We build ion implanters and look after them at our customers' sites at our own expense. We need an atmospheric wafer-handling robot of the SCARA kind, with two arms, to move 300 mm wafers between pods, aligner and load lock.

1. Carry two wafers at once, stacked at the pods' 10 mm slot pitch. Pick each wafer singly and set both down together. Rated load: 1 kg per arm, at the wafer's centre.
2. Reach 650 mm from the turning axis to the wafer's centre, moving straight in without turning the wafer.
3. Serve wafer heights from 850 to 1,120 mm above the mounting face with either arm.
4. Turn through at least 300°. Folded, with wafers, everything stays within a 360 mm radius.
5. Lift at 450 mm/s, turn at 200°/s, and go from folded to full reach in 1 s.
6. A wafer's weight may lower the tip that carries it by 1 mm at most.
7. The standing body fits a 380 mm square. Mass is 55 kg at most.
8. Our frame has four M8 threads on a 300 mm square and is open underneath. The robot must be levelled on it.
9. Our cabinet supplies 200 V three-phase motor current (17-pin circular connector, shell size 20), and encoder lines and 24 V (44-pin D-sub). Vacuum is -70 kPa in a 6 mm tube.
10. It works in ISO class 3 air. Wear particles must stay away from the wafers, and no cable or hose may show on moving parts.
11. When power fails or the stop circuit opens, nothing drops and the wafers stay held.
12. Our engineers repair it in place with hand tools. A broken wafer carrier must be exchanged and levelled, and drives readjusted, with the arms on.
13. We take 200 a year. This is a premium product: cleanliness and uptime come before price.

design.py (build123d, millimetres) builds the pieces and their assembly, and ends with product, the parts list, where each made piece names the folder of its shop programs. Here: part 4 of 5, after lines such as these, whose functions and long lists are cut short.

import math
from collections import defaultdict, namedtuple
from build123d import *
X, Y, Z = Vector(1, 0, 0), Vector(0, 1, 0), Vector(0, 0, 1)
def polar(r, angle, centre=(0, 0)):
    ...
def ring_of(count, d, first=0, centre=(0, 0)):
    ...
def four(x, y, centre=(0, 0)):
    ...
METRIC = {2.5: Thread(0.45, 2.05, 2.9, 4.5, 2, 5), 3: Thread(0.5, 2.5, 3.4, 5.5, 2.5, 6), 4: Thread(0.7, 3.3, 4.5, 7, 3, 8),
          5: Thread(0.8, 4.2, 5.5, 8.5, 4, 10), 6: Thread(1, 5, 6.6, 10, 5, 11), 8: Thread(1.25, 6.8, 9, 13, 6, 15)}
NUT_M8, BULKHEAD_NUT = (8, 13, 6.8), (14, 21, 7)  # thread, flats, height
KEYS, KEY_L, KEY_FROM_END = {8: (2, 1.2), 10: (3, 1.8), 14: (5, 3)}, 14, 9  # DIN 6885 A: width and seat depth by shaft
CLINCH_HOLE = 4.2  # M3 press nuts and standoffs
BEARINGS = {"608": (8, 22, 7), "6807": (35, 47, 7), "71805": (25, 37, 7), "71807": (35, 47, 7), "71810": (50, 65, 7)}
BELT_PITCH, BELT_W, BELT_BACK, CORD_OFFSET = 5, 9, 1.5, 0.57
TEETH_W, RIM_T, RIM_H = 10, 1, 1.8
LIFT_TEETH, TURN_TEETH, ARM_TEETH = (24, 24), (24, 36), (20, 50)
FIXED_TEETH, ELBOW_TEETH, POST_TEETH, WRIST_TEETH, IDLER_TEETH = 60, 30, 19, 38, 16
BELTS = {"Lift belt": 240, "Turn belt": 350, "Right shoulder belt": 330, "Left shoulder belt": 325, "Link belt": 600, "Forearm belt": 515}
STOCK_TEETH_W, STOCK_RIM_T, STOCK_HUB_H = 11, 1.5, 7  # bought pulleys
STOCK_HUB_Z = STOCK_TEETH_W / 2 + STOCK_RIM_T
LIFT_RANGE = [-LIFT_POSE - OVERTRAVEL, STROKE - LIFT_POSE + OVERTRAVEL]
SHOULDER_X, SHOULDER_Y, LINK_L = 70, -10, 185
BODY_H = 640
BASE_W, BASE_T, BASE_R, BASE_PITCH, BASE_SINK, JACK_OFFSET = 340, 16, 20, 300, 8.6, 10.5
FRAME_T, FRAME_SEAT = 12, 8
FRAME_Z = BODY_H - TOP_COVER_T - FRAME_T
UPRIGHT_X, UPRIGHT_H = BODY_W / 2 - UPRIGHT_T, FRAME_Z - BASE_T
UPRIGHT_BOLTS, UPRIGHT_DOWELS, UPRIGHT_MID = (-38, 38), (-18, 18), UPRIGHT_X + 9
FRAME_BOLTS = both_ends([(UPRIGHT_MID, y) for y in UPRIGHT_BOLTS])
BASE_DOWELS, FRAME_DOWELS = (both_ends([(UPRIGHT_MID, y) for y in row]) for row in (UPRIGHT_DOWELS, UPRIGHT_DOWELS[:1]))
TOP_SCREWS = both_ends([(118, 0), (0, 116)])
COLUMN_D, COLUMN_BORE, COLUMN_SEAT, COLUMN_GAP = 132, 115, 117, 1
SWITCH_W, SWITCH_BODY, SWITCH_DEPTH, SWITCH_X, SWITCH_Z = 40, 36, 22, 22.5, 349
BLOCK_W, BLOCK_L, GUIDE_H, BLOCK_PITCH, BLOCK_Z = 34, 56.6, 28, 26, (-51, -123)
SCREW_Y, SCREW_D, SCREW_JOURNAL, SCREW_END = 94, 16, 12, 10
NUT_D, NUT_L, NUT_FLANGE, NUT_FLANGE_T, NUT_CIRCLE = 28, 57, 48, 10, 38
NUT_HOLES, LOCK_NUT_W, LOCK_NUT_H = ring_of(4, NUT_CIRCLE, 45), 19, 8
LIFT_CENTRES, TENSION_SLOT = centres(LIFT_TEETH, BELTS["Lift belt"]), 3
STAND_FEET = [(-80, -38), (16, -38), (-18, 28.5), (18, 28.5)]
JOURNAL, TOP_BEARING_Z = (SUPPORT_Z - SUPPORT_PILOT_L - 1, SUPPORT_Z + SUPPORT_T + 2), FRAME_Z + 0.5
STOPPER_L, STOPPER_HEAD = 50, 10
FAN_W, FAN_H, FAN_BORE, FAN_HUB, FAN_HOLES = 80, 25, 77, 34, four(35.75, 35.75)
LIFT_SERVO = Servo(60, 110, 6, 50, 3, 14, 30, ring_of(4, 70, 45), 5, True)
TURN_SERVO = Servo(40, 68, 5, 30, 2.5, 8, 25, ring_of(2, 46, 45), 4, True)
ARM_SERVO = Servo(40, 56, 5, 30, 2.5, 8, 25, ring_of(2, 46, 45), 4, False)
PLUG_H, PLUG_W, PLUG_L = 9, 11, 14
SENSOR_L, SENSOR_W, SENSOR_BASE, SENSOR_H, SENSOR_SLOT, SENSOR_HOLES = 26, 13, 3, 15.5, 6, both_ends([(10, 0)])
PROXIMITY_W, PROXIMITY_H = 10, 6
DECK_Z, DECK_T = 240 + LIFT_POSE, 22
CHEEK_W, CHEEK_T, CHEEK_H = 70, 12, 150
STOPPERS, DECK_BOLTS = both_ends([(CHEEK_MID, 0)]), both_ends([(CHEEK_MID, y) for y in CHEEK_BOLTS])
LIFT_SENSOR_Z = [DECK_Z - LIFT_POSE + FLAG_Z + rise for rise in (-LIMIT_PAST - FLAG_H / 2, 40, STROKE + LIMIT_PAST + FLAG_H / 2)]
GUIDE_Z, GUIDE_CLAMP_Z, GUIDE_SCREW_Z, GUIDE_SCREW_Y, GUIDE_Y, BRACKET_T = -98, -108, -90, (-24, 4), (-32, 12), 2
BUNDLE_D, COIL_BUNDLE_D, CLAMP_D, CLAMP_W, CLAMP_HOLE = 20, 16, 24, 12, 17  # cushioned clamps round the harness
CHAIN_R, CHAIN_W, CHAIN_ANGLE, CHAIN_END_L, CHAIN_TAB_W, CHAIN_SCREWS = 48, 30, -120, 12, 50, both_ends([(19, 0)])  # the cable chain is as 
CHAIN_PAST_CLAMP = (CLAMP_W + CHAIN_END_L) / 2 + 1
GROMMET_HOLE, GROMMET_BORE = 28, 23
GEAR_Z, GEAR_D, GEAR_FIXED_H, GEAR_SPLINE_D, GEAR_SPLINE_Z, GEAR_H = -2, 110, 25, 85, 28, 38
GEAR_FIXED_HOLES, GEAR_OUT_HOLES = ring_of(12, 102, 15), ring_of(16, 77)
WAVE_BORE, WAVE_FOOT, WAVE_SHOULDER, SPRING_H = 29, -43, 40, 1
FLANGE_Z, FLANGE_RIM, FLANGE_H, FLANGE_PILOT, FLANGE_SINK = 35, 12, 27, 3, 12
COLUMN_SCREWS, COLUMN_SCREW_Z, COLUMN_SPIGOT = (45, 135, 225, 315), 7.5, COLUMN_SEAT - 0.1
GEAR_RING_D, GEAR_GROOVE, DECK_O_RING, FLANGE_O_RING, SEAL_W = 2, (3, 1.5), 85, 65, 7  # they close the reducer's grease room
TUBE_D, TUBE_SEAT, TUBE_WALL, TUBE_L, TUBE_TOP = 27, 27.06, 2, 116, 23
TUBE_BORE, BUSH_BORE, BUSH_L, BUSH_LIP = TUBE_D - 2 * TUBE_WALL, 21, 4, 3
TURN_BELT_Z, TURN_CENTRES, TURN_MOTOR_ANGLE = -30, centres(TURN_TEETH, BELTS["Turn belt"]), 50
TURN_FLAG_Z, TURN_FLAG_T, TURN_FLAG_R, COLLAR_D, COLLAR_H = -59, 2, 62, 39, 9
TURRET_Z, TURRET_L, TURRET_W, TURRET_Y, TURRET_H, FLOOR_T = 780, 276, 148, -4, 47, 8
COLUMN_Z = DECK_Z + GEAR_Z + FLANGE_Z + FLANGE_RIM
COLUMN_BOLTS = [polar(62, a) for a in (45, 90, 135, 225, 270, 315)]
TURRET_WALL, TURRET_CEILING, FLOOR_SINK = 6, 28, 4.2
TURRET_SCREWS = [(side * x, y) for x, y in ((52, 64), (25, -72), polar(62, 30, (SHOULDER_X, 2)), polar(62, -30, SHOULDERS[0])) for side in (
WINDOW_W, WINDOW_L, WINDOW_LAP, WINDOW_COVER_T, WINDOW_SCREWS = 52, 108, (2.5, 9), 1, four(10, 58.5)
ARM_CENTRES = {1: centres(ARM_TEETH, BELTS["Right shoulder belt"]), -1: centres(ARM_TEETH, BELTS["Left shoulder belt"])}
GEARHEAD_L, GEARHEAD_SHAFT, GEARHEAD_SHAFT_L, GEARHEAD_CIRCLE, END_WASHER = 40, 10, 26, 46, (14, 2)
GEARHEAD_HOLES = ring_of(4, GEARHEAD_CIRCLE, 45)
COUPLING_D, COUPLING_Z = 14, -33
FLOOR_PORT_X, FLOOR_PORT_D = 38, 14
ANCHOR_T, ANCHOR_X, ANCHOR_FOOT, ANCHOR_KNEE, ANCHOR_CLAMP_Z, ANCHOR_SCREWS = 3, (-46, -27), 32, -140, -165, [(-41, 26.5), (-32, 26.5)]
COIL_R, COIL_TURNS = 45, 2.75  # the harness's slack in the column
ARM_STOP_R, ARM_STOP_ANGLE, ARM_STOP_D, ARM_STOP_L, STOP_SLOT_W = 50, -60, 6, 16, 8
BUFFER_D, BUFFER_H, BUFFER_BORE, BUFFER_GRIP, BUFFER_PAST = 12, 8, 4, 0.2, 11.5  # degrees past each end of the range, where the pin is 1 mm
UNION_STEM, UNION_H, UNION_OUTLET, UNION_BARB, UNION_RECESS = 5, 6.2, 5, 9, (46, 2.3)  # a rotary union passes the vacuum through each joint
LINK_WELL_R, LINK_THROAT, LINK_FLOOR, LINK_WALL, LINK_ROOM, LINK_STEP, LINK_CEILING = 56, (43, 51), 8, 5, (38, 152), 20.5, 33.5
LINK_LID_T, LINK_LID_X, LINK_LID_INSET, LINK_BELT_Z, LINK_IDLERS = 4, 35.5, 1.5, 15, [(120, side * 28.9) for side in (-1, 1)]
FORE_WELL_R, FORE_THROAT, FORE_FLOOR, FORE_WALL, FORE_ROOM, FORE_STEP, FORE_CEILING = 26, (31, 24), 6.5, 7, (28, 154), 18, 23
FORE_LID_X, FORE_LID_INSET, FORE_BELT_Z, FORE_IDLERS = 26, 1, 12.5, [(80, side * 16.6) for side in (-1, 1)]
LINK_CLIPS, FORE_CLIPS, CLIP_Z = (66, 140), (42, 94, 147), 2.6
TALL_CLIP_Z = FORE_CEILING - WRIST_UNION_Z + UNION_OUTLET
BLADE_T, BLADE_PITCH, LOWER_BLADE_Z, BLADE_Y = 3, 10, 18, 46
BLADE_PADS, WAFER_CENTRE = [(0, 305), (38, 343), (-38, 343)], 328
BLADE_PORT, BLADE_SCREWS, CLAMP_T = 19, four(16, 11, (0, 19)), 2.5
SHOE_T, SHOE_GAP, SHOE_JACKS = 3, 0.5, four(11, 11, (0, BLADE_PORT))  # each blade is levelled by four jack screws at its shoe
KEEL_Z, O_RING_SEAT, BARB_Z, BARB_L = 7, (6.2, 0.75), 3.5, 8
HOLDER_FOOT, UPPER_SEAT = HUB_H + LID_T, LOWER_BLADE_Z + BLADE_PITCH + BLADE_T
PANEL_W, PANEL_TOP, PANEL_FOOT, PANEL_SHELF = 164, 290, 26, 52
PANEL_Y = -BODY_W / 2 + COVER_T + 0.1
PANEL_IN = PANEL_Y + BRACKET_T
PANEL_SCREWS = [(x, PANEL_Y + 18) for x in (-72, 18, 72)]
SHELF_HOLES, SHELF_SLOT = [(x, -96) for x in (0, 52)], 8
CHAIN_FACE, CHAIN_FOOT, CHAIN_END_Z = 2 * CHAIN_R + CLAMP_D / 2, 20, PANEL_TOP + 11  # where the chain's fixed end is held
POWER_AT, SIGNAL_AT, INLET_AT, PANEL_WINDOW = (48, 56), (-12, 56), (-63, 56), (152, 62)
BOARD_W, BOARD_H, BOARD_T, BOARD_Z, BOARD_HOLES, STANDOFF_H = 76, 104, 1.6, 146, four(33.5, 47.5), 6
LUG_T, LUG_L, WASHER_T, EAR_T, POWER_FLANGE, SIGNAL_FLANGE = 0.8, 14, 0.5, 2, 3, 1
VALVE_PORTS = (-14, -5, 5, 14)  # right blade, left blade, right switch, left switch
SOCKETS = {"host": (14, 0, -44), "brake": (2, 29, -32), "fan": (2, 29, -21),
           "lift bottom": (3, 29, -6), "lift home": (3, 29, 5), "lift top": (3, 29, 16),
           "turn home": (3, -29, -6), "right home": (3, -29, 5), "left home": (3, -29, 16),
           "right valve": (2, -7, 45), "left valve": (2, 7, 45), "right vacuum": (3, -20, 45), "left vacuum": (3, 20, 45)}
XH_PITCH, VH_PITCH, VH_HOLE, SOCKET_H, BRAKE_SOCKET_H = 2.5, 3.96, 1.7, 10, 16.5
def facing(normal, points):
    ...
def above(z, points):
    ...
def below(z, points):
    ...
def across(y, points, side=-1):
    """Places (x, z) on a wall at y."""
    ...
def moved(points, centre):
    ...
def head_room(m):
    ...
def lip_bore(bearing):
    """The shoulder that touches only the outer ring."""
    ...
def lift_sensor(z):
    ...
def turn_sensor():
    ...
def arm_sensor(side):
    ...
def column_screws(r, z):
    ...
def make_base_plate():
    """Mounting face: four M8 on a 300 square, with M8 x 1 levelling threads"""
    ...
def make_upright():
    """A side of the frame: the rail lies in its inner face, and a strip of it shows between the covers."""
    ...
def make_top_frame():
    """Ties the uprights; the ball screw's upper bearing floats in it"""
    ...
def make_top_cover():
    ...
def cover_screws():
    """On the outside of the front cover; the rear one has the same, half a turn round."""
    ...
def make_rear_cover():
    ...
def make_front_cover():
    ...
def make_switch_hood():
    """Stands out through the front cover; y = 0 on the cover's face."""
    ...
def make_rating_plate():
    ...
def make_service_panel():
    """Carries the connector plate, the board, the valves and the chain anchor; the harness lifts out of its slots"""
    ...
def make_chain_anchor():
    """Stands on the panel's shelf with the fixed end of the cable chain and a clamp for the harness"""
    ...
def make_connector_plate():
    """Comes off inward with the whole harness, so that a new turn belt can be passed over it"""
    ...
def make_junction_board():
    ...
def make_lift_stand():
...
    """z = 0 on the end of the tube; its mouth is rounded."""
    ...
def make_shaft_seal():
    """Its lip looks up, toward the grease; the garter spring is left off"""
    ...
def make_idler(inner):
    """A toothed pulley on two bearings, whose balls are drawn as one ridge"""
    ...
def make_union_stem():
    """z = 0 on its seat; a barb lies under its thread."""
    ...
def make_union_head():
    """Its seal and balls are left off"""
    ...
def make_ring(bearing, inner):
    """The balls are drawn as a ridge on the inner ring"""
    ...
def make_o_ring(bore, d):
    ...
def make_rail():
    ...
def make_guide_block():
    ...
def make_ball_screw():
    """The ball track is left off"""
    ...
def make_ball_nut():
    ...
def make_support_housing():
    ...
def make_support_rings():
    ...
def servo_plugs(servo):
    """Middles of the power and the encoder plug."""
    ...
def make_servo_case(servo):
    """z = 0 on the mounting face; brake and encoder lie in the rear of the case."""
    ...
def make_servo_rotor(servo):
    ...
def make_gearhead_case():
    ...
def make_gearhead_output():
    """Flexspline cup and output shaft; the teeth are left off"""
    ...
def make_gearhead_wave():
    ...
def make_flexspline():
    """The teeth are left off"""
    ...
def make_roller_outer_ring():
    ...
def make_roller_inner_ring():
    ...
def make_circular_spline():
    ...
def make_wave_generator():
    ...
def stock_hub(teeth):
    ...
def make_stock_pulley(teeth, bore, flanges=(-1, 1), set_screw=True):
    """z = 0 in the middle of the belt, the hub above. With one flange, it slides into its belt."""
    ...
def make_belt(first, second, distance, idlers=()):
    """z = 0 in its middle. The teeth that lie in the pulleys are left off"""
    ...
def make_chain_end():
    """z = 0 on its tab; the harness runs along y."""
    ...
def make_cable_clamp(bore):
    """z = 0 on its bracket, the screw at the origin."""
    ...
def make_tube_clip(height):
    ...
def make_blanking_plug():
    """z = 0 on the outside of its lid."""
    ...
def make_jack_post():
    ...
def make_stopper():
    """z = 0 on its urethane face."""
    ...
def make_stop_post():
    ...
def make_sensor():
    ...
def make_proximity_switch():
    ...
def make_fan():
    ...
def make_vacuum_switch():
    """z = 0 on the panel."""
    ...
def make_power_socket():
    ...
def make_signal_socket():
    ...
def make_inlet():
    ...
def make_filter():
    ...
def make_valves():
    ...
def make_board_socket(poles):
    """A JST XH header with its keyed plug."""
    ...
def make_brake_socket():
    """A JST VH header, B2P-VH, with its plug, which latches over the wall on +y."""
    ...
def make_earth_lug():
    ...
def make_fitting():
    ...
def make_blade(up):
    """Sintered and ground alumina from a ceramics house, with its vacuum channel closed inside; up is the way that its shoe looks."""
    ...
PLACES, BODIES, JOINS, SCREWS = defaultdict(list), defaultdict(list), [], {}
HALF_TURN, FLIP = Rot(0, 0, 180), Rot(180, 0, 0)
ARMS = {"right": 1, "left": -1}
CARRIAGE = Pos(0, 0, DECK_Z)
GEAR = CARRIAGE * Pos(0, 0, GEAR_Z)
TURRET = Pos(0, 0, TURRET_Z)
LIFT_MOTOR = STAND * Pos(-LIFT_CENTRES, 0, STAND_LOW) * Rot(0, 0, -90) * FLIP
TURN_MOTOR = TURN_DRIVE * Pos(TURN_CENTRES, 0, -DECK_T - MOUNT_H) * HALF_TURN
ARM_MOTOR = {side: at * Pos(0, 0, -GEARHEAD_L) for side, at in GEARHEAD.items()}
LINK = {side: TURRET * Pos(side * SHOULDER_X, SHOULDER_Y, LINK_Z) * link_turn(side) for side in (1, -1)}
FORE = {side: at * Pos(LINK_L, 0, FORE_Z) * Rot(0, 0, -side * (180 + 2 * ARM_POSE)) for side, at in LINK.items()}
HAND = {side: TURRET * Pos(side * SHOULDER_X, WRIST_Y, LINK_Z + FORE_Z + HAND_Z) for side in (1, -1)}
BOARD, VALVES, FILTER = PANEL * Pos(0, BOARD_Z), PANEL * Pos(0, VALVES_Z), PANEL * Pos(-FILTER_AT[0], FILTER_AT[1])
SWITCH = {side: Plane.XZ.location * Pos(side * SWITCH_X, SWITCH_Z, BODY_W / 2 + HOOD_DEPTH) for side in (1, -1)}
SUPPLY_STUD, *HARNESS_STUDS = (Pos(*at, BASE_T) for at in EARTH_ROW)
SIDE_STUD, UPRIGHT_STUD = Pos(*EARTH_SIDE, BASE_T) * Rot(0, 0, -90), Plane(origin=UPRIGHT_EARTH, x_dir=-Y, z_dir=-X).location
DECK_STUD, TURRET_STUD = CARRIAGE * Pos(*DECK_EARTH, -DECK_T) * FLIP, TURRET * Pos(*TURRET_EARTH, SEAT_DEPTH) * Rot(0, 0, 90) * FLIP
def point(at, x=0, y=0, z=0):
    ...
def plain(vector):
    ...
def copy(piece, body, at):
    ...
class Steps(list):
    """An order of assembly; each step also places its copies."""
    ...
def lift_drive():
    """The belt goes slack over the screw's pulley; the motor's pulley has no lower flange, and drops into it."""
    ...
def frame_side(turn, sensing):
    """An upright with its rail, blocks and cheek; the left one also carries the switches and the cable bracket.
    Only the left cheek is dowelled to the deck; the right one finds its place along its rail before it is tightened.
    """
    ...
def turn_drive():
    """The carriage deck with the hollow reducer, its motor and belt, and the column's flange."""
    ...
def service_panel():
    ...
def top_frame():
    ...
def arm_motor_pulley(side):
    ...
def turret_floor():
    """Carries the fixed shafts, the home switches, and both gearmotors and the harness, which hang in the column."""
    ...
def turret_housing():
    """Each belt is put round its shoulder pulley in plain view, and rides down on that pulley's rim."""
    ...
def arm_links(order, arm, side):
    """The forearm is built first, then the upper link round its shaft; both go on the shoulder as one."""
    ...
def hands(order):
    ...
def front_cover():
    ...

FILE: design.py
def assemble():
    """Every screw that rides on an axis goes in with low-outgassing threadlocker."""
    order = Steps()
    base = order.put("Base plate", "base", Pos())
    order.dowels(5, 16, "base", above(BASE_T, BASE_DOWELS), base)
    order.stoppers(DECK_Z + LIFT_RANGE[0] - DECK_T - CHEEK_H, 1)
    order.put("Fan", "base", Pos(0, 0, BASE_T))
    order.screw("Cap", 4, 35, "base", above(BASE_T + FAN_H, FAN_HOLES))
    order.earth("base", SUPPLY_STUD, *HARNESS_STUDS, SIDE_STUD, HALF_TURN * SIDE_STUD)
    order.group("lift drive", lift_drive(), Y, 140)
    order.screw("Cap", 4, 20, "base", below(head_room(4), moved(STAND_FEET, (0, SCREW_Y))))
    for name, turn in (("right side", Pos()), ("left side", HALF_TURN)):
        order.group(name, frame_side(turn, turn is HALF_TURN), travel=BODY_H)
        order.screw("Cap", 6, 20, "base", below(head_room(6), [(UPRIGHT_MID, y) for y in UPRIGHT_BOLTS]), turn)
    order.group("turn drive", turn_drive(), travel=420)
    order.screw("Cap", 5, 25, "lift", above(-head_room(5), DECK_BOLTS), CARRIAGE)
    order.screw("Cap", 5, 20, "lift", below(-DECK_T - NUT_FLANGE_T, moved(NUT_HOLES, (0, SCREW_Y))), CARRIAGE)
    flag = CARRIAGE * Pos(0, 0, TURN_FLAG_Z)
    order.append({"put": [copy("Turn flag", "turn", flag)], "turn": {"at": plain(flag.position), "axis": plain(Z), "angle": 180}, "path": [[0, 0, -12], [0, -50, 0], [0, 0, 15], [0, -150, 0]]})
    order.screw("Set", 4, 6, "turn", across(-TUBE_D / 2 - 6, [(0, COLLAR_H / 2)]), flag)
    order.put("Tube bush", "turn", GEAR * Pos(0, 0, FLANGE_Z + TUBE_TOP - TUBE_L) * FLIP, way=-Z, travel=10, join=("Cable tube-1", "press"))
    order.group("service panel", service_panel(), -Y, 80)
    order.screw("Cap", 4, 10, "base", above(BASE_T + BRACKET_T, PANEL_SCREWS))
    order.put("Column", "turn", Pos(0, 0, COLUMN_Z), travel=260)
    for at in column_screws(COLUMN_D / 2, COLUMN_Z + COLUMN_SCREW_Z):
        order.screw("Sunk", 5, 16, "turn", [at])
    order.group("top frame", top_frame(), travel=230)
    order.screw("Cap", 6, 16, "base", above(FRAME_Z + FRAME_T - head_room(6), FRAME_BOLTS))
    order.put("Top cover", "base", Pos(0, 0, FRAME_Z + FRAME_T), travel=160)
    order.screw("Button", 3, 8, "base", above(BODY_H, TOP_SCREWS))
    order.group("turret floor", turret_floor(), travel=190)
    order.screw("Cap", 4, 12, "turn", above(FLOOR_T - FLOOR_SINK, COLUMN_BOLTS), TURRET)
    order.group("turret housing", turret_housing(), travel=70)
    for row in (TURRET_SCREWS[::2], TURRET_SCREWS[1::2]):
        order.screw("Sunk", 4, 16, "turn", below(0, row), TURRET)
    for arm, side in ARMS.items():  # through the window, into the slack end of each belt
        pulley = arm_motor_pulley(side)
        order.put("Arm motor pulley", f"{arm} pinion", pulley, travel=50)
        order.put("End washer", f"{arm} pinion", pulley * Pos(0, 0, -STOCK_HUB_Z) * FLIP, travel=30)
        order.screw("Cap", 4, 12, f"{arm} pinion", below(-STOCK_HUB_Z - END_WASHER[1], [(0, 0)]), pulley)
    order.put("Turret cover", "turn", TURRET * Pos(0, 0, TURRET_H), travel=30)
    order.screw("Button", 3, 6, "turn", above(TURRET_H + WINDOW_COVER_T, WINDOW_SCREWS), TURRET)
    for arm, side in ARMS.items():
        arm_links(order, arm, side)
    hands(order)
    order.group("front cover", front_cover(), -Y, 150)
    order.put("Rear cover", "base", HALF_TURN, way=Y, travel=150)
    for turn in (Pos(), HALF_TURN):
        for row in cover_screws():
            order.screw("Button", 3, 8, "base", row, turn)
    return order


# ================================================================ Cables and tubes
POWER, ENCODER, LEAD, TUBE, HOSE = (5, "#d9731a rubber"), (4.5, "#70757a rubber"), (2.5, "black rubber"), (3, "#4f8fd6 rubber"), (4, "#4f8fd6 rubber")
EARTH, CHAIN = (2.5, "green and yellow rubber"), (CLAMP_D, "black plastic")
LOOP_CLAMP, LOOP_END = DECK_Z + GUIDE_CLAMP_Z + CLAMP_W / 2, DECK_Z + GUIDE_CLAMP_Z - CHAIN_PAST_CLAMP - CHAIN_END_L / 2
LOOP_Z, ARCH_Z = LOOP_END + LIFT_RANGE[0] / 2 - 1, CHAIN_END_Z + CHAIN_PAST_CLAMP + CLAMP_W / 2 + 2  # the chain keeps 1 of straight at the bottom stoppers
COIL_TOP, COIL_FOOT = TURRET_Z + ANCHOR_CLAMP_Z - CLAMP_W / 2, DECK_Z + GEAR_Z + FLANGE_Z + FLANGE_H + BUSH_LIP
# Where each line lies in the harness: in the column, and in the chain
COIL = dict(zip(("right power", "right home", "right encoder", "left tube", "left power", "left home", "left encoder", "right tube", "turret earth"),
                map(Vector, ring_of(9, 11, 90))))
BUNDLE = dict(zip(("turn encoder", "turn power", "right power", "right encoder", "left tube", "left power", "turn home", "left encoder", "right tube",
                   "right home", "deck earth", "left home", "turret earth"), map(Vector, ring_of(9, 15, 25) + ring_of(4, 6, 135))))


def run(kind, body, *corners, at=Pos()):
    """Points and headings along straights between the corners, with a bend of over three diameters at each."""
    corners = [point(at, *c) for c in corners]
    ways = [(b - a).normalized() for a, b in zip(corners, corners[1:])]
    stations = [(corners[0], ways[0])]
    for corner, before, after in zip(corners[1:], ways, ways[1:]):
        reach = 3.2 * kind[0] * math.tan(math.radians(before.get_angle(after)) / 2)
        stations += [(corner - before * reach, before), (corner + after * reach, after)]
    stations.append((corners[-1], ways[-1]))
    return [[body, plain(p), plain(heading)] for p, heading in stations]


def u_bend(slot, start, end, z, sense):
    """The middle of a half circle between two upright runs of the harness, its heading there, and where a line lies after it."""
    along = (end - start).normalized()
    after = slot - along * 2 * slot.dot(along)
    first, last = start + slot, end + after
    return (first + last) / 2 + Z * (z + sense * (last - first).length / 2), along, after


def through_loop(slot):
    """From the carriage through the cable chain, up past the shelf, over, and down through it behind the panel."""
    rise, fall = Vector(polar(2 * CHAIN_R, CHAIN_ANGLE)), Vector(SHELF_HOLES[-1])
    bottom, out, up = u_bend(slot, Vector(), rise, LOOP_Z, -1)
    crown, over, down = u_bend(up, rise, fall, ARCH_Z, 1)
    stations = [("lift", slot + Z * LOOP_END, -Z), ("lift", slot + Z * LOOP_Z, -Z), ("base", bottom, out), ("base", rise + up + Z * LOOP_Z, Z),
                ("base", rise + up + Z * (CHAIN_END_Z - CHAIN_END_L / 2), Z), ("base", rise + up + Z * ARCH_Z, Z), ("base", crown, over), ("base", fall + down + Z * ARCH_Z, -Z)]
    return [[body, plain(p), plain(heading)] for body, p, heading in stations], fall + down


def coiled(slot, t):
    """A station in the slack coil, which takes the turn by opening and closing; t runs from the anchor's clamp to the cable tube.

    The harness leaves and rejoins the axis in one steep sweep, and lies at the full radius between, so that none of its bends is tight.
    """
    middle = lambda t: Vector(*polar(COIL_R * (1 - math.cos(math.pi * t) ** 10), 360 * COIL_TURNS * t), COIL_TOP + (COIL_FOOT - COIL_TOP) * (t + 0.15 * math.sin(math.tau * t)))
    heading = lambda path, t: (path(t + 1e-4) - path(t - 1e-4)).normalized()
    beside = lambda along: slot - (along - Z) * slot.dot(along) / (1 - along.Z)
    line = lambda t: middle(t) + beside(heading(middle, t))
    return ["turn", plain(line(t)), plain(heading(line, t))]


def down_column(name, kind, *corners):
    """Into the anchor's clamp, round the coil, and through the cable tube to the carriage's clamp."""
    last, slot, clamp, count = Vector(corners[-1]), COIL[name], TURRET_Z + ANCHOR_CLAMP_Z, round(12 * COIL_TURNS)
    mouth = DECK_Z + GEAR_Z + FLANGE_Z + TUBE_TOP - TUBE_L - BUSH_LIP
    return (run(kind, "turn", *corners, (last.X, last.Y, clamp + 60), (slot.X, slot.Y, clamp + 16), (slot.X, slot.Y, COIL_TOP))
            + [coiled(slot, k / count) for k in range(1, count + 1)] + [["lift", plain(p), plain(-Z)] for p in (slot + Z * mouth, BUNDLE[name] + Z * LOOP_CLAMP)])


def lug(stud, clear=10):
    """The first two corners of a lead that starts at an earth stud."""
    return [point(stud, -LUG_L - length, 0, WASHER_T + 2) for length in (0, clear)]


def socket(name, clear=20):
    """The last two corners of a lead that ends on the board."""
    top = BOARD_T + (BRAKE_SOCKET_H if name == "brake" else SOCKET_H)
    return [point(BOARD, *SOCKETS[name][1:], top + rise) for rise in (clear, 0)]


def under_loop(name, lane):
    """The last corners of a lead that passes along the base plate, under the loop, and rises beside it to the board."""
    bend, end = socket(name, 9)
    x = bend.X + 20 + 3 * lane
    return (x, bend.Y + 14, BASE_T + 4), (x, bend.Y, BASE_T + 18), (x, bend.Y, 85), (x - 3, bend.Y + 6, bend.Z - 14), (x - 3, bend.Y, bend.Z), bend, end


def rear_of(at, x, z=0):
    """The last two corners of a cable that ends behind a connector."""
    return [Vector(at[0] + x, PANEL_IN + y, at[1] + z) for y in (42, 12)]


def union_barbs(at):
    """The ends of a rotary union's barbs, on its stem and on its head."""
    return point(at, 0, 0, -2 * UNION_STEM), point(at, UNION_BARB, 0, UNION_OUTLET)


def in_link(body, link, start, end, *corners):
    """A length of tube from union to union, through corners (x, z) on the middle of its link."""
    return run(TUBE, body, start, *[point(link, x, 0, z) for x, z in corners], end)


def cables():
    found = []

    def cable(kind, *runs):
        found.append({"d": kind[0], "finish": kind[1], "through": [station for part in runs for station in part]})

    def looped(name, kind, head, drop, *tail):
        loop, down = through_loop(BUNDLE[name])
        cable(kind, head, loop, run(kind, "base", down + Z * (PANEL_TOP - 6), down + Z * drop, *tail))

    def to_guide(name, kind, *corners):
        slot, level = BUNDLE[name], corners[-1].Z
        return run(kind, "lift", *corners, (slot.X, slot.Y, level), (slot.X, slot.Y, LOOP_CLAMP))

    cable(CHAIN, through_loop(Vector())[0][:5])
    power, encoder = servo_plugs(TURN_SERVO)
    looped("turn power", POWER, to_guide("turn power", POWER, point(TURN_MOTOR, *power + X * PLUG_H / 2)), 120, *rear_of(POWER_AT, 7, 0))
    looped("turn encoder", ENCODER, to_guide("turn encoder", ENCODER, point(TURN_MOTOR, *encoder + Z * PLUG_L / 2), point(TURN_MOTOR, encoder.X, encoder.Y, power.Z)), 110, *rear_of(SIGNAL_AT, 14))
    at = HALF_TURN * CARRIAGE * turn_sensor()
    looped("turn home", LEAD, to_guide("turn home", LEAD, point(at, 0, -SENSOR_W / 2, 3), point(at, 0, -20, 3), point(at, -20, -20, 3)), 175, *socket("turn home"))
    power, encoder = servo_plugs(ARM_SERVO)
    for arm, side in ARMS.items():
        looped(f"{arm} power", POWER, down_column(f"{arm} power", POWER, point(ARM_MOTOR[side], *power - Z * PLUG_L / 2)), 120, *rear_of(POWER_AT, 0, 7 * side))
        looped(f"{arm} encoder", ENCODER, down_column(f"{arm} encoder", ENCODER, point(ARM_MOTOR[side], *encoder - Z * PLUG_L / 2)), 110, *rear_of(SIGNAL_AT, 6.5 + 2.5 * side))
        at, port = TURRET * arm_sensor(side), Vector(side * FLOOR_PORT_X, SHOULDER_Y, TURRET_Z + FLOOR_T)
        head = down_column(f"{arm} home", LEAD, point(at, 0, -side * (PROXIMITY_W / 2 + 1), 2), port + Vector(side * 2, 3.5, 2))
        looped(f"{arm} home", LEAD, head, 195, *socket(f"{arm} home"))

        # Vacuum, from the blade's root back in four lengths of tube, none of which crosses an arm joint
        if side > 0:
            x, barb = -SHOULDER_X, LOWER_BLADE_Z - SHOE_T - BARB_Z
            hand = [(x, BLADE_Y + BLADE_PORT - BARB_L, barb), (x, 42, barb), (x, 26, 13.8), (x, 0, 13.8), (-52, 0, 13.8), (-34, 0, 17.5), (0, 0, 17.5)]
        else:
            y, barb = BLADE_Y + BLADE_PORT, UPPER_SEAT + SHOE_T + BARB_Z
            hand = [(SHOULDER_X - BARB_L, y, barb), (0, y, barb), (0, y, 10.8), (0, -3.3, 10.8), (0, -3.3, 0), (0, 0, -8)]
        wrist, elbow, shoulder = (union_barbs(at) for at in PLACES["Union head"][3 * (side < 0):][:3])
        cable(TUBE, run(TUBE, f"{arm} wrist", *[point(HAND[side], *corner) for corner in hand], wrist[0]))
        top, low, high = TEETH_W / 2 + RIM_T + UNION_OUTLET, FORE_CEILING - TALL_CLIP_Z, FORE_CEILING - CLIP_Z
        cable(TUBE, in_link(f"{arm} elbow", FORE[side], elbow[1], wrist[1], (13, FORE_BELT_Z + top), (27, high), (FORE_CLIPS[1] + 8, high), (FORE_CLIPS[2] - 8, low)))
        low, high = LINK_LID_T + CLIP_Z, LINK_CEILING - CLIP_Z
        cable(TUBE, in_link(f"{arm} shoulder", LINK[side], shoulder[1], elbow[0], (15, LINK_BELT_Z + top), (38, high), (LINK_CLIPS[0] + 10, high), (LINK_CLIPS[1] - 10, low), (LINK_CLIPS[1] + 6, low),
                            (158, 5.7), (LINK_L + 2.8, 5.7), (LINK_L + 2.8, 20), (LINK_L, 40)))
        level, axis = port.Z + 1.8, Vector(side * SHOULDER_X, SHOULDER_Y)
        head = down_column(f"{arm} tube", TUBE, shoulder[0], axis + Z * (level + 36), *[axis + X * side * 4 + Z * (level + rise) for rise in (16, 0)], (port.X - side * 4, SHOULDER_Y, level))
        outlet = point(VALVES, VALVE_PORTS[side < 0], 24, 7)
        looped(f"{arm} tube", TUBE, head, 272, outlet + Z * 16, outlet)
        for kind, x, tail in ((TUBE, -6, None), (LEAD, 6, socket(f"{arm} vacuum"))):
            start, hole = point(SWITCH[side], side * x, -10, -SWITCH_DEPTH - 5), Vector(side * 5, SHELF_HOLES[0][1] + x / 2)
            outlet = point(VALVES, VALVE_PORTS[2 + (side < 0)], 24, 7)
            cable(kind, run(kind, "base", start, start + Y * 10, hole + Z * (PANEL_TOP + 13), hole + Z * 276, *(tail or (outlet + Z * 14, outlet))))
        start, end = point(VALVES, -7 * side, -16, 22), socket(f"{arm} valve")[1]
        cable(LEAD, run(LEAD, "base", start, (start.X, start.Y, end.Z), end))

    # Lift motor, brake, limit switches, fan, board feed, earth and vacuum supply
    floor = BASE_T + 4
    power, encoder = (point(LIFT_MOTOR, *plug + Z * PLUG_L / 2) for plug in servo_plugs(LIFT_SERVO))
    cable(POWER, run(POWER, "base", power - X * 1.5, (power.X - 1.5, power.Y, 72), (-60, 20, 56), (-58, -10, floor), (-50, -48, floor), (14, -48, floor), *rear_of(POWER_AT, -7)))
    cable(ENCODER, run(ENCODER, "base", encoder, (encoder.X, encoder.Y, 72), (-48, 20, 56), (-48, -10, floor + 6), (-48, -54, floor + 6), (-8, -54, floor + 6), *rear_of(SIGNAL_AT, -14)))
    cable(LEAD, run(LEAD, "base", power + X * 3, (power.X + 3, power.Y, 70), (-53, 20, 54), (-64, -10, floor), (-58, -66, floor), *under_loop("brake", 0)))
    for k, (name, z) in enumerate(zip(("lift bottom", "lift home", "lift top"), LIFT_SENSOR_Z)):
        start, lane = point(HALF_TURN * lift_sensor(z), 0, -SENSOR_W / 2, 3), Vector(3 + 3 * k - UPRIGHT_X, -58)
        cable(LEAD, run(LEAD, "base", start, start - Z * 14, lane + Z * (z - 30), lane + Z * floor, (-60, -79 + 3 * k, floor), *under_loop(name, k + 2)))
    cable(LEAD, run(LEAD, "base", (18, -FAN_W / 2, BASE_T + 16), (18, -FAN_W / 2 - 14, BASE_T + 16), *under_loop("fan", 1)))
    cable(POWER, run(POWER, "base", *socket("host")[::-1], *rear_of(SIGNAL_AT, -6)))
    cable(EARTH, run(EARTH, "base", *lug(SUPPLY_STUD, 15), *rear_of(POWER_AT, 7, -7)))
    for turn in (Pos(), HALF_TURN):
        cable(EARTH, run(EARTH, "base", *lug(turn * SIDE_STUD), *lug(turn * UPRIGHT_STUD)[::-1]))
    start, bend = lug(DECK_STUD)
    heads = to_guide("deck earth", EARTH, start, bend, Vector(bend.X, bend.Y, LOOP_CLAMP + 14)), down_column("turret earth", EARTH, *lug(TURRET_STUD))
    for name, head, stud in zip(("deck earth", "turret earth"), heads, HARNESS_STUDS):
        end, bend = lug(stud)
        looped(name, EARTH, head, 150, bend + Z * 50, bend, end)
    start, end = Vector(INLET_AT[0], PANEL_Y + 17, INLET_AT[1]), point(FILTER, 0, -26, 9)
    cable(HOSE, run(HOSE, "base", start, start + Y * 22, start + Y * 22 + Z * 30, end - Z * 12, end))
    start, end = point(FILTER, 0, 26, 9), point(VALVES, 25, -11, 7)
    cable(HOSE, run(HOSE, "base", start, (start.X, end.Y, end.Z), end))
    return found


def blade_flow(side):
    """From the pad under the wafer to the barb at the blade's root."""
    blade = HAND[side] * Pos(-side * SHOULDER_X, BLADE_Y, LOWER_BLADE_Z + BLADE_PITCH * (side < 0))
    barb = PLACES["Barb elbow"][side < 0]
    return {"of": "air", "bar": 0.7, "in": plain(point(blade, *BLADE_PADS[0], BLADE_T - 0.5)), "out": plain(point(barb, BARB_L - 0.5, 0, BARB_Z)), "bore": 0.8}


# ================================================================ Parts list
MADE = {name: {"folder": name.lower().replace(" ", "_"), "material": material, "finish": finish} for material, finish, names in (
    ("aluminium 6061-T6", "aluminium", "Base plate, Upright, Top frame, Lift stand, Cheek, Carriage deck, Turn motor mount, Turn flag, Cable tube, Turn pulley, Column flange, Column, "
     "Turret floor, Turret housing, Shoulder pulley, Fixed pulley, Elbow pulley, Post pulley, Wrist pulley, Upper link, Link lid, Forearm, Lower bracket, Upper hub, Upper holder, Lift nut plate, "
     "Shoulder ring, Elbow ring"),
    ("aluminium 5052-H32", "aluminium", "Rating plate, Shoulder cap, Elbow cap, Forearm lid, Bracket lid, Groove lid, Hub lid, Holder lid, Cable anchor"),
    ("stainless steel 304", "stainless steel", "Top cover, Front cover, Rear cover, Switch hood, Service panel, Cable bracket, Lift flag, Turret cover, Blade clamp, Connector plate, "
     "Chain anchor, Wrist clamp, Blade shoe"),
    ("stainless steel 303", "stainless steel", "Fixed shaft, Shoulder shaft, Elbow shaft, Elbow post, Wrist shaft, Wrist ring, Idler eccentric"),
    ("FR4", "green plastic", "Junction board"),
) for name in names.split(", ")}


def bought(name, finish, grams, material="steel", threads=()):
    return {"bought": name, "finish": finish, "material": material, "grams": grams, "threads": list(threads)}


def threads(places, m, depth, male=False, pitch=None):
    return [{"male": male, "d": m, "pitch": pitch or METRIC[m].pitch, "from": plain(at.position), "to": plain(point(at, 0, 0, -depth))} for at in places]


def unit(name, finish, parts, material="steel"):
    return {piece: bought(name, finish, grams, material, *tapped_holes) for piece, (grams, *tapped_holes) in parts.items()}

def parts_list():
    pieces = dict(MADE)
    pieces["Base plate"]["threads"] = threads(above(BASE_T, STOPPERS), 8, BASE_T)
    pieces["Top frame"]["threads"] = threads(above(FRAME_T, STOPPERS), 8, FRAME_T)
    standard = {"Cap": "ISO4762", "Sunk": "ISO10642", "Button": "ISO7380", "Set": "ISO4026"}
    pieces |= {piece: {"bought": f"{standard[kind]} M{m}x{length}", "finish": "stainless steel"} for piece, (kind, m, length) in SCREWS.items()}
    pieces |= {piece: {"bought": "ISO2338 " + piece.split()[1]} for piece in PLACES if piece.startswith("Dowel")}
    pieces |= {f"Dowel {size}": bought(f"hardened dowel pin ISO 8734 A, {size}", "steel", 4, "bearing steel 100Cr6") for size in (f"{ARM_STOP_D}x{ARM_STOP_L}", "6x20")}  # the stop pins
    pieces |= {f"Key {w}x{KEY_L}": bought(f"parallel key DIN 6885 A {w}x{w}x{KEY_L}", "steel", grams) for w, grams in ((2, 0.4), (3, 1), (5, 2.5))}
    pieces |= {piece: {"bought": name} for piece, name in (("Nut M8", "ISO4032 M8"), ("Bulkhead nut", "ISO4035 M14x1"))}
    for piece, name in (("Press nut M3", "CLINCH M3"), ("Standoff M3x8", "STANDOFF M3x8")):  # the hardened kind, sold for stainless sheet
        pieces[piece] = {"bought": name, "material": "stainless steel 420", "finish": "stainless steel"}
    for piece, size in (("O-ring", "4x1"), ("Deck O-ring", f"{DECK_O_RING}x{GEAR_RING_D}"), ("Flange O-ring", f"{FLANGE_O_RING}x{GEAR_RING_D}")):
        pieces[piece] = {"bought": f"ORING {size}", "material": "rubber FKM", "finish": "black rubber"}
    for size, inner, outer in (("608", 4, 8), ("6807", 11, 17), ("71805", 8, 13), ("71807", 11, 17), ("71810", 21, 31)):
        kind = {"608": "ZZ", "6807": "2RS, with contact seals"}.get(size, "2RZ, sealed angular contact, matched back to back with preload, clean-room grease")
        pieces |= unit("ball bearing {} {}, {} x {} x {}".format(size, kind, *BEARINGS[size]), "steel", {f"Bearing {size} inner ring": [inner], f"Bearing {size} outer ring": [outer]})
    pieces |= unit(f"toothed idler 5GT, {IDLER_TEETH} teeth, on two 6700 ZZ bearings", "aluminium", {"Idler inner rings": [2], "Idler pulley": [10]})
    pieces |= unit("miniature rotary union for vacuum, M5, with gasket and barbs for 3 mm tube", "nickel", {"Union stem": [1.5, threads(above(0, [(0, 0)]), UNION_STEM, UNION_STEM, True)], "Union head": [1.5]}, "brass")
    pieces |= unit("linear guide HSR15R, two blocks on a 480 rail", "steel", {"Guide rail": [720], "Guide block": [180, threads(facing(-X, [(-GUIDE_H, y, z) for y, z in four(BLOCK_PITCH / 2, BLOCK_PITCH / 2)]), 4, 5)]})
    pieces |= unit("ball screw 16 x 10 lead, with flanged nut", "steel", {"Ball screw": [850, threads(above(JOURNAL[0] + 1, [(0, 0)]), 12, 10, True, 1)], "Ball nut": [260]})
    pieces |= unit("screw support unit FK12, with paired angular contact bearings", "blackened steel", {"Screw support": [210], "Screw support rings": [45]})
    pieces |= unit("AC servo motor 200 V 200 W, 0.64 N m, with 24 V brake and absolute encoder", "black paint", {"Lift motor": [1120], "Lift rotor": [280]})
    pieces |= unit("AC servo motor 200 V 100 W, 0.32 N m, with absolute encoder", "black paint", {"Turn motor": [320], "Turn rotor": [90]})
    pieces |= unit("AC servo motor 200 V 50 W, 0.16 N m, with absolute encoder", "black paint", {"Arm motor": [240], "Arm rotor": [65]})
    pieces |= unit("strain wave reducer, size 25, 50:1, 39 N m, hollow, with crossed roller bearing", "steel", {
        "Wave generator": [330], "Flexspline": [140], "Crossed roller outer ring": [420], "Crossed roller inner ring": [400, threads(above(GEAR_SPLINE_Z, GEAR_OUT_HOLES), 4, 10)], "Circular spline": [170]})
    pieces |= unit("strain wave gearbox, size 11, 50:1, 3.5 N m, for 40 mm servo motors", "steel", {
        "Gearhead": [130, threads(above(0, GEARHEAD_HOLES) + below(-GEARHEAD_L, ARM_SERVO.holes), 4, 9)], "Gearhead output": [55, threads(above(GEARHEAD_SHAFT_L, [(0, 0)]), 4, 10)],
        "Gearhead wave generator": [20, threads(facing(X, [(COUPLING_D / 2, 0, COUPLING_Z)]), 3, 3)]})
    for piece, teeth, bore, flanges, grams in (("Lift motor pulley", LIFT_TEETH[0], LIFT_SERVO.shaft, "one flange", 40), ("Screw pulley", LIFT_TEETH[1], SCREW_END, "two flanges", 46),
                                               ("Turn motor pulley", TURN_TEETH[0], TURN_SERVO.shaft, "two flanges", 48), ("Arm motor pulley", ARM_TEETH[0], GEARHEAD_SHAFT, "one flange", 27)):
        holes = facing(X, [(stock_hub(teeth) / 2, 0, STOCK_HUB_Z + STOCK_HUB_H / 2)]) * (piece != "Arm motor pulley")
        pieces[piece] = bought(f"timing pulley 5GT, {teeth} teeth, {flanges}, bore {bore} with keyway", "aluminium", grams, "aluminium", threads(holes, 4, (stock_hub(teeth) - bore) / 2))
    for piece, length in BELTS.items():
        pieces[piece] = bought(f"toothed belt {length}-5GT-{BELT_W}, low-dust rubber with glass cords", "black rubber", round(length / 30), "rubber")
    pieces |= {f"Socket {poles} way": bought(f"JST XH header and plug, {poles} way, 3 A", "white plastic", round(0.3 * poles, 1), "PA6") for poles in (2, 3, 14)}
    pieces |= {f"{which} blade": bought(f"alumina vacuum end effector, Y type for 300 mm wafers, port {port}", "#f0e8cf plastic", 198, "alumina") for which, port in (("Upper", "above"), ("Lower", "below"))}
    return pieces | {
        "Stopper bolt": bought(f"urethane stopper bolt M8x{STOPPER_L}", "zinc steel", 28, threads=threads(above(-STOPPER_HEAD, [(0, 0)]), 8, STOPPER_L, True)),
        "Lock nut": bought("bearing lock nut M12x1, with brass-tipped locking screw", "blackened steel", 15, threads=threads(above(LOCK_NUT_H, [(0, 0)]), 12, LOCK_NUT_H, pitch=1)),
        "Wave washer": bought("wave spring washer for a 47 bore, 3 free, 50 N at 1", "steel", 2, "spring steel"),
        "Stop post": bought("urethane-covered stop pin 14 x 30, M6 stud", "black plastic", 20, threads=threads(above(0, [(0, 0)]), 6, 10, True)),
        "Optical switch": bought("slot photomicrosensor 24 V 15 mA, 6 mm slot", "black plastic", 4, "PBT-GF30"),
        "Vacuum switch": bought("digital vacuum switch 24 V 1 W, -101 kPa, panel mounting", "light grey plastic", 45, "PBT-GF30"),
        "Proximity switch": bought("flat inductive proximity switch 24 V 15 mA, 3 mm on steel", "black plastic", 5, "PBT-GF30"),
        "Stop buffer": bought(f"hollow urethane buffer {BUFFER_D} x {BUFFER_H}, 90 Shore A", "black rubber", 1, "rubber"),
        "Shaft seal": bought("radial shaft seal DIN 3760 A {} x {} x {}".format(*BEARINGS["6807"][:2], SEAL_W), "black rubber", 8, "rubber FKM"),
        "End washer": bought("shaft end washer 4.3 x {} x {}".format(*END_WASHER), "stainless steel", 2, "stainless steel 304"),
        "Fan": bought("fan 80 x 25, 24 V 3.6 W, 1.5 m3/min, 75 Pa", "black plastic", 95, "PBT-GF30"),
        "Grommet": bought("split cable grommet, 28 hole, 23 bore", "black rubber", 3, "rubber EPDM"),
        "Power connector": bought("circular connector MS3102A20-29P, 17 pins, 250 V 13 A", "#4b5320 paint", 45, "aluminium"),
        "Signal connector": bought("D-sub connector, 44 pins, 3 A", "zinc steel", 14),
        "Brake socket": bought("JST VH header and latching plug, 2 way, 10 A", "white plastic", 1.4, "PA6"),
        "Jack post": bought("D-sub jack post 4-40, with M3 stud", "nickel", 1, "brass", threads(above(0, [(0, 0)]), 3, 5, True)),
        "Vacuum inlet": bought("push-in bulkhead union M14x1, 6 to 4 mm", "nickel", 22, "brass", threads(above(0, [(0, 0)]), 14, 17, True, 1)),
        "Vacuum filter": bought("in-line vacuum filter, 4 mm, with holder", "white plastic", 12, "PC"),
        "Valve manifold": bought("manifold with two normally open 3/2 vacuum solenoid valves 24 V 1 W", "light grey plastic", 75, "aluminium"),
        "Barb elbow": bought("adjustable miniature barb elbow M3 for 3 mm tube, with gasket", "nickel", 1, "brass", threads(above(0, [(0, 0)]), 3, 2.5, True)),
        "Chain end": bought(f"end bracket of a clean-room cable chain, 20 x 20 inside, R{CHAIN_R}, 17 links", "black plastic", 6, "PA6-GF30"),
        "Cable clamp": bought(f"cushioned cable clamp, {BUNDLE_D} mm", "black plastic", 5, "PA6"),
        "Small cable clamp": bought(f"cushioned cable clamp, {COIL_BUNDLE_D} mm", "black plastic", 5, "PA6"),
        "Tube clip": bought("self-adhesive clip for 3 mm tube", "white plastic", 0.2, "PA6"),
        "Tall tube clip": bought("self-adhesive stand-off clip for 3 mm tube", "white plastic", 0.7, "PA6"),
        "Tube bush": bought(f"conduit end bush with a rounded mouth, {TUBE_BORE:g} x {BUSH_BORE}", "white plastic", 2, "acetal (POM)"),
        "Blanking plug": bought("snap-in blanking plug, 14 hole, 2 panel", "light grey plastic", 0.4, "PA6"),
        "Tooth washer": bought("serrated washer DIN 6798 A4.3", "stainless steel", 0.2, "stainless steel 304"),
        "Earth lug": bought("ring terminal M4, 1.5 mm2", "tin", 1, "copper"),
    }


def copies(piece, shape):
    return [at * shape for at in PLACES[piece]]


if __name__ == "__main__":
    order = assemble()
    assembly = Compound(children=[
        *copies("Base plate", make_base_plate()),  # Base plate
        *copies("Lift stand", make_lift_stand()),  # Lift stand
        *copies("Lift nut plate", make_lift_nut_plate()),  # Lift nut plate
        *copies("Upright", make_upright()),  # Upright
        *copies("Cheek", make_cheek()),  # Cheek
        *copies("Lift flag", make_lift_flag()),  # Lift flag
        *copies("Cable bracket", make_cable_bracket()),  # Cable bracket
        *copies("Carriage deck", make_carriage_deck()),  # Carriage deck
        *copies("Column flange", make_column_flange()),  # Column flange
        *copies("Cable tube", make_cable_tube()),  # Cable tube
        *copies("Turn pulley", make_turn_pulley()),  # Turn pulley
        *copies("Turn motor mount", make_turn_motor_mount()),  # Turn motor mount
        *copies("Turn flag", make_turn_flag()),  # Turn flag
        *copies("Service panel", make_service_panel()),  # Service panel
        *copies("Chain anchor", make_chain_anchor()),  # Chain anchor
        *copies("Connector plate", make_connector_plate()),  # Connector plate
        *copies("Junction board", make_junction_board()),  # Junction board
        *copies("Column", make_column()),  # Column
        *copies("Top frame", make_top_frame()),  # Top frame
        *copies("Top cover", make_top_cover()),  # Top cover
        *copies("Turret floor", make_turret_floor()),  # Turret floor
        *copies("Fixed shaft", make_fixed_shaft()),  # Fixed shaft
        *copies("Cable anchor", make_cable_anchor()),  # Cable anchor
        *copies("Turret housing", make_turret_housing()),  # Turret housing
        *copies("Shoulder ring", make_shoulder_ring()),  # Shoulder ring
        *copies("Shoulder shaft", make_shoulder_shaft()),  # Shoulder shaft
        *copies("Shoulder pulley", make_shoulder_pulley()),  # Shoulder pulley
        *copies("Turret cover", make_turret_cover()),  # Turret cover
        *copies("Forearm", make_forearm()),  # Forearm
        *copies("Elbow shaft", make_elbow_shaft()),  # Elbow shaft
        *copies("Wrist ring", make_wrist_ring()),  # Wrist ring
        *copies("Wrist clamp", make_wrist_clamp()),  # Wrist clamp
        *copies("Wrist shaft", make_wrist_shaft()),  # Wrist shaft
        *copies("Wrist pulley", make_wrist_pulley()),  # Wrist pulley
        *copies("Idler eccentric", make_idler_eccentric()),  # Idler eccentric
        *copies("Forearm lid", make_forearm_lid()),  # Forearm lid
        *copies("Upper link", make_upper_link()),  # Upper link
        *copies("Elbow ring", make_elbow_ring()),  # Elbow ring
        *copies("Elbow pulley", make_elbow_pulley()),  # Elbow pulley
        *copies("Link lid", make_link_lid()),  # Link lid
        *copies("Elbow post", make_elbow_post()),  # Elbow post
        *copies("Post pulley", make_post_pulley()),  # Post pulley
        *copies("Fixed pulley", make_fixed_pulley()),  # Fixed pulley
        *copies("Shoulder cap", make_shoulder_cap()),  # Shoulder cap
        *copies("Elbow cap", make_elbow_cap()),  # Elbow cap
        *copies("Lower bracket", make_lower_bracket()),  # Lower bracket
        *copies("Blade shoe", make_blade_shoe()),  # Blade shoe
        *copies("Blade clamp", make_blade_clamp()),  # Blade clamp
        *copies("Bracket lid", make_bracket_lid()),  # Bracket lid
        *copies("Groove lid", make_groove_lid()),  # Groove lid
        *copies("Upper hub", make_upper_hub()),  # Upper hub
        *copies("Hub lid", make_hub_lid()),  # Hub lid
        *copies("Upper holder", make_upper_holder()),  # Upper holder
        *copies("Holder lid", make_holder_lid()),  # Holder lid
        *copies("Front cover", make_front_cover()),  # Front cover
        *copies("Rating plate", make_rating_plate()),  # Rating plate
        *copies("Switch hood", make_switch_hood()),  # Switch hood
        *copies("Rear cover", make_rear_cover()),  # Rear cover
        *copies("Stopper bolt", make_stopper()),  # Stopper bolt
        *copies("Nut M8", make_nut(*NUT_M8)),  # Nut M8
        *copies("Fan", make_fan()),  # Fan
        *copies("Tooth washer", make_sleeve((8, 0, WASHER_T), bore=4.3)),  # Tooth washer
        *copies("Earth lug", make_earth_lug()),  # Earth lug
        *copies("Ball screw", make_ball_screw()),  # Ball screw
        *copies("Ball nut", make_ball_nut()),  # Ball nut
        *copies("Screw support", make_support_housing()),  # Screw support
        *copies("Screw support rings", make_support_rings()),  # Screw support rings
        *copies("Lock nut", make_lock_nut()),  # Lock nut
        *copies("Bearing 608 outer ring", make_ring("608", False)),  # Bearing 608 outer ring
        *copies("Bearing 608 inner ring", make_ring("608", True)),  # Bearing 608 inner ring
        *copies("Lift motor", make_servo_case(LIFT_SERVO)),  # Lift motor
        *copies("Lift rotor", make_servo_rotor(LIFT_SERVO)),  # Lift rotor
        *copies("Key 5x14", make_key(5)),  # Key 5x14
        *copies("Lift motor pulley", make_stock_pulley(LIFT_TEETH[0], LIFT_SERVO.shaft, flanges=[1])),  # Lift motor pulley
        *copies("Key 3x14", make_key(3)),  # Key 3x14
        *copies("Screw pulley", make_stock_pulley(LIFT_TEETH[1], SCREW_END)),  # Screw pulley
        *copies("Lift belt", make_belt(*LIFT_TEETH, LIFT_CENTRES)),  # Lift belt
        *copies("Guide rail", make_rail()),  # Guide rail
        *copies("Guide block", make_guide_block()),  # Guide block
        *copies("Optical switch", make_sensor()),  # Optical switch
        *copies("Press nut M3", make_sleeve((CLINCH_HOLE, -0.9, 0), (6.3, 0, 1.5), bore=3)),  # Press nut M3
        *copies("Chain end", make_chain_end()),  # Chain end
        *copies("Cable clamp", make_cable_clamp(BUNDLE_D)),  # Cable clamp
        *copies("Small cable clamp", make_cable_clamp(COIL_BUNDLE_D)),  # Small cable clamp
        *copies("Shaft seal", make_shaft_seal()),  # Shaft seal
        *copies("Deck O-ring", make_o_ring(DECK_O_RING, GEAR_RING_D)),  # Deck O-ring
        *copies("Flange O-ring", make_o_ring(FLANGE_O_RING, GEAR_RING_D)),  # Flange O-ring
        *copies("Tube bush", make_tube_bush()),  # Tube bush
        *copies("Bearing 6807 outer ring", make_ring("6807", False)),  # Bearing 6807 outer ring
        *copies("Bearing 6807 inner ring", make_ring("6807", True)),  # Bearing 6807 inner ring
        *copies("Wave generator", make_wave_generator()),  # Wave generator
        *copies("Flexspline", make_flexspline()),  # Flexspline
        *copies("Crossed roller outer ring", make_roller_outer_ring()),  # Crossed roller outer ring
        *copies("Crossed roller inner ring", make_roller_inner_ring()),  # Crossed roller inner ring
        *copies("Circular spline", make_circular_spline()),  # Circular spline
        *copies("Stop post", make_stop_post()),  # Stop post
        *copies("Wave washer", make_sleeve((46.6, 0, SPRING_H), bore=lip_bore("6807"))),  # Wave washer
        *copies("Turn motor", make_servo_case(TURN_SERVO)),  # Turn motor
        *copies("Turn rotor", make_servo_rotor(TURN_SERVO)),  # Turn rotor
        *copies("Key 2x14", make_key(2)),  # Key 2x14
        *copies("Turn motor pulley", make_stock_pulley(TURN_TEETH[0], TURN_SERVO.shaft)),  # Turn motor pulley
        *copies("Turn belt", make_belt(*TURN_TEETH[::-1], TURN_CENTRES)),  # Turn belt
        *copies("Standoff M3x8", make_sleeve((CLINCH_HOLE, 0, 8), bore=3)),  # Standoff M3x8
        *copies("Grommet", make_sleeve((GROMMET_HOLE + 1.6, -1.5, 0), (GROMMET_HOLE, 0, BRACKET_T), (GROMMET_HOLE + 5, BRACKET_T, BRACKET_T + 2), bore=GROMMET_BORE)),  # Grommet
        *copies("Power connector", make_power_socket()),  # Power connector
        *copies("Signal connector", make_signal_socket()),  # Signal connector
        *copies("Jack post", make_jack_post()),  # Jack post
        *copies("Vacuum inlet", make_inlet()),  # Vacuum inlet
        *copies("Bulkhead nut", make_nut(*BULKHEAD_NUT)),  # Bulkhead nut
        *copies("Socket 14 way", make_board_socket(14)),  # Socket 14 way
        *copies("Brake socket", make_brake_socket()),  # Brake socket
        *copies("Socket 2 way", make_board_socket(2)),  # Socket 2 way
        *copies("Socket 3 way", make_board_socket(3)),  # Socket 3 way
        *copies("Valve manifold", make_valves()),  # Valve manifold
        *copies("Vacuum filter", make_filter()),  # Vacuum filter
        *copies("Gearhead wave generator", make_gearhead_wave()),  # Gearhead wave generator
        *copies("Gearhead output", make_gearhead_output()),  # Gearhead output
        *copies("Gearhead", make_gearhead_case()),  # Gearhead
        *copies("Arm motor", make_servo_case(ARM_SERVO)),  # Arm motor
        *copies("Arm rotor", make_servo_rotor(ARM_SERVO)),  # Arm rotor
        *copies("Arm motor pulley", make_stock_pulley(ARM_TEETH[0], GEARHEAD_SHAFT, flanges=[-1], set_screw=False)),  # Arm motor pulley
        *copies("End washer", make_sleeve((END_WASHER[0], 0, END_WASHER[1]), bore=4.3)),  # End washer
        *copies("Proximity switch", make_proximity_switch()),  # Proximity switch
        *copies("Stop buffer", make_sleeve((BUFFER_D, 0, BUFFER_H), bore=BUFFER_BORE)),  # Stop buffer
        *copies("Right shoulder belt", make_belt(*ARM_TEETH, ARM_CENTRES[1])),  # Right shoulder belt
        *copies("Left shoulder belt", make_belt(*ARM_TEETH, ARM_CENTRES[-1])),  # Left shoulder belt
        *copies("Bearing 71810 outer ring", make_ring("71810", False)),  # Bearing 71810 outer ring
        *copies("Bearing 71810 inner ring", make_ring("71810", True)),  # Bearing 71810 inner ring
        *copies("Tube clip", make_tube_clip(CLIP_Z)),  # Tube clip
        *copies("Tall tube clip", make_tube_clip(TALL_CLIP_Z)),  # Tall tube clip
        *copies("Bearing 71805 outer ring", make_ring("71805", False)),  # Bearing 71805 outer ring
        *copies("Bearing 71805 inner ring", make_ring("71805", True)),  # Bearing 71805 inner ring
        *copies("Forearm belt", make_belt(POST_TEETH, WRIST_TEETH, LINK_L, FORE_IDLERS)),  # Forearm belt
        *copies("Union stem", make_union_stem()),  # Union stem
        *copies("Union head", make_union_head()),  # Union head
        *copies("Idler pulley", make_idler(False)),  # Idler pulley
        *copies("Idler inner rings", make_idler(True)),  # Idler inner rings
        *copies("Bearing 71807 outer ring", make_ring("71807", False)),  # Bearing 71807 outer ring
        *copies("Bearing 71807 inner ring", make_ring("71807", True)),  # Bearing 71807 inner ring
        *copies("Link belt", make_belt(FIXED_TEETH, ELBOW_TEETH, LINK_L, LINK_IDLERS)),  # Link belt
        *copies("Blanking plug", make_blanking_plug()),  # Blanking plug
        *copies("Barb elbow", make_fitting()),  # Barb elbow
        *copies("O-ring", make_o_ring(4, 1)),  # O-ring
        *copies("Lower blade", make_blade(1)),  # Lower blade
        *copies("Upper blade", make_blade(-1)),  # Upper blade
        *copies("Vacuum switch", make_vacuum_switch()),  # Vacuum switch
        *copies("Button screw M3x6", make_button_screw(3, 6)),  # Button screw M3x6
        *copies("Button screw M3x8", make_button_screw(3, 8)),  # Button screw M3x8
        *copies("Button screw M3x16", make_button_screw(3, 16)),  # Button screw M3x16
        *copies("Cap screw M2.5x12", make_cap_screw(2.5, 12)),  # Cap screw M2.5x12
        *copies("Cap screw M3x6", make_cap_screw(3, 6)),  # Cap screw M3x6
        *copies("Cap screw M3x8", make_cap_screw(3, 8)),  # Cap screw M3x8
        *copies("Cap screw M3x10", make_cap_screw(3, 10)),  # Cap screw M3x10
        *copies("Cap screw M3x12", make_cap_screw(3, 12)),  # Cap screw M3x12
        *copies("Cap screw M3x16", make_cap_screw(3, 16)),  # Cap screw M3x16
        *copies("Cap screw M4x8", make_cap_screw(4, 8)),  # Cap screw M4x8
        *copies("Cap screw M4x10", make_cap_screw(4, 10)),  # Cap screw M4x10
        *copies("Cap screw M4x12", make_cap_screw(4, 12)),  # Cap screw M4x12
        *copies("Cap screw M4x16", make_cap_screw(4, 16)),  # Cap screw M4x16
        *copies("Cap screw M4x20", make_cap_screw(4, 20)),  # Cap screw M4x20
        *copies("Cap screw M4x30", make_cap_screw(4, 30)),  # Cap screw M4x30
        *copies("Cap screw M4x35", make_cap_screw(4, 35)),  # Cap screw M4x35
        *copies("Cap screw M5x20", make_cap_screw(5, 20)),  # Cap screw M5x20
        *copies("Cap screw M5x25", make_cap_screw(5, 25)),  # Cap screw M5x25
        *copies("Cap screw M6x16", make_cap_screw(6, 16)),  # Cap screw M6x16
        *copies("Cap screw M6x20", make_cap_screw(6, 20)),  # Cap screw M6x20
        *copies("Dowel 3x8", make_dowel(3, 8)),  # Dowel 3x8
        *copies("Dowel 3x10", make_dowel(3, 10)),  # Dowel 3x10
        *copies("Dowel 3x12", make_dowel(3, 12)),  # Dowel 3x12
        *copies("Dowel 4x6", make_dowel(4, 6)),  # Dowel 4x6
        *copies("Dowel 4x10", make_dowel(4, 10)),  # Dowel 4x10
        *copies("Dowel 4x12", make_dowel(4, 12)),  # Dowel 4x12
        *copies("Dowel 5x16", make_dowel(5, 16)),  # Dowel 5x16
        *copies("Dowel 6x8", make_dowel(6, 8)),  # Dowel 6x8
        *copies("Dowel 6x16", make_dowel(6, 16)),  # Dowel 6x16
        *copies("Dowel 6x20", make_dowel(6, 20)),  # Dowel 6x20
        *copies("Set screw M3x3", make_set_screw(3, 3)),  # Set screw M3x3
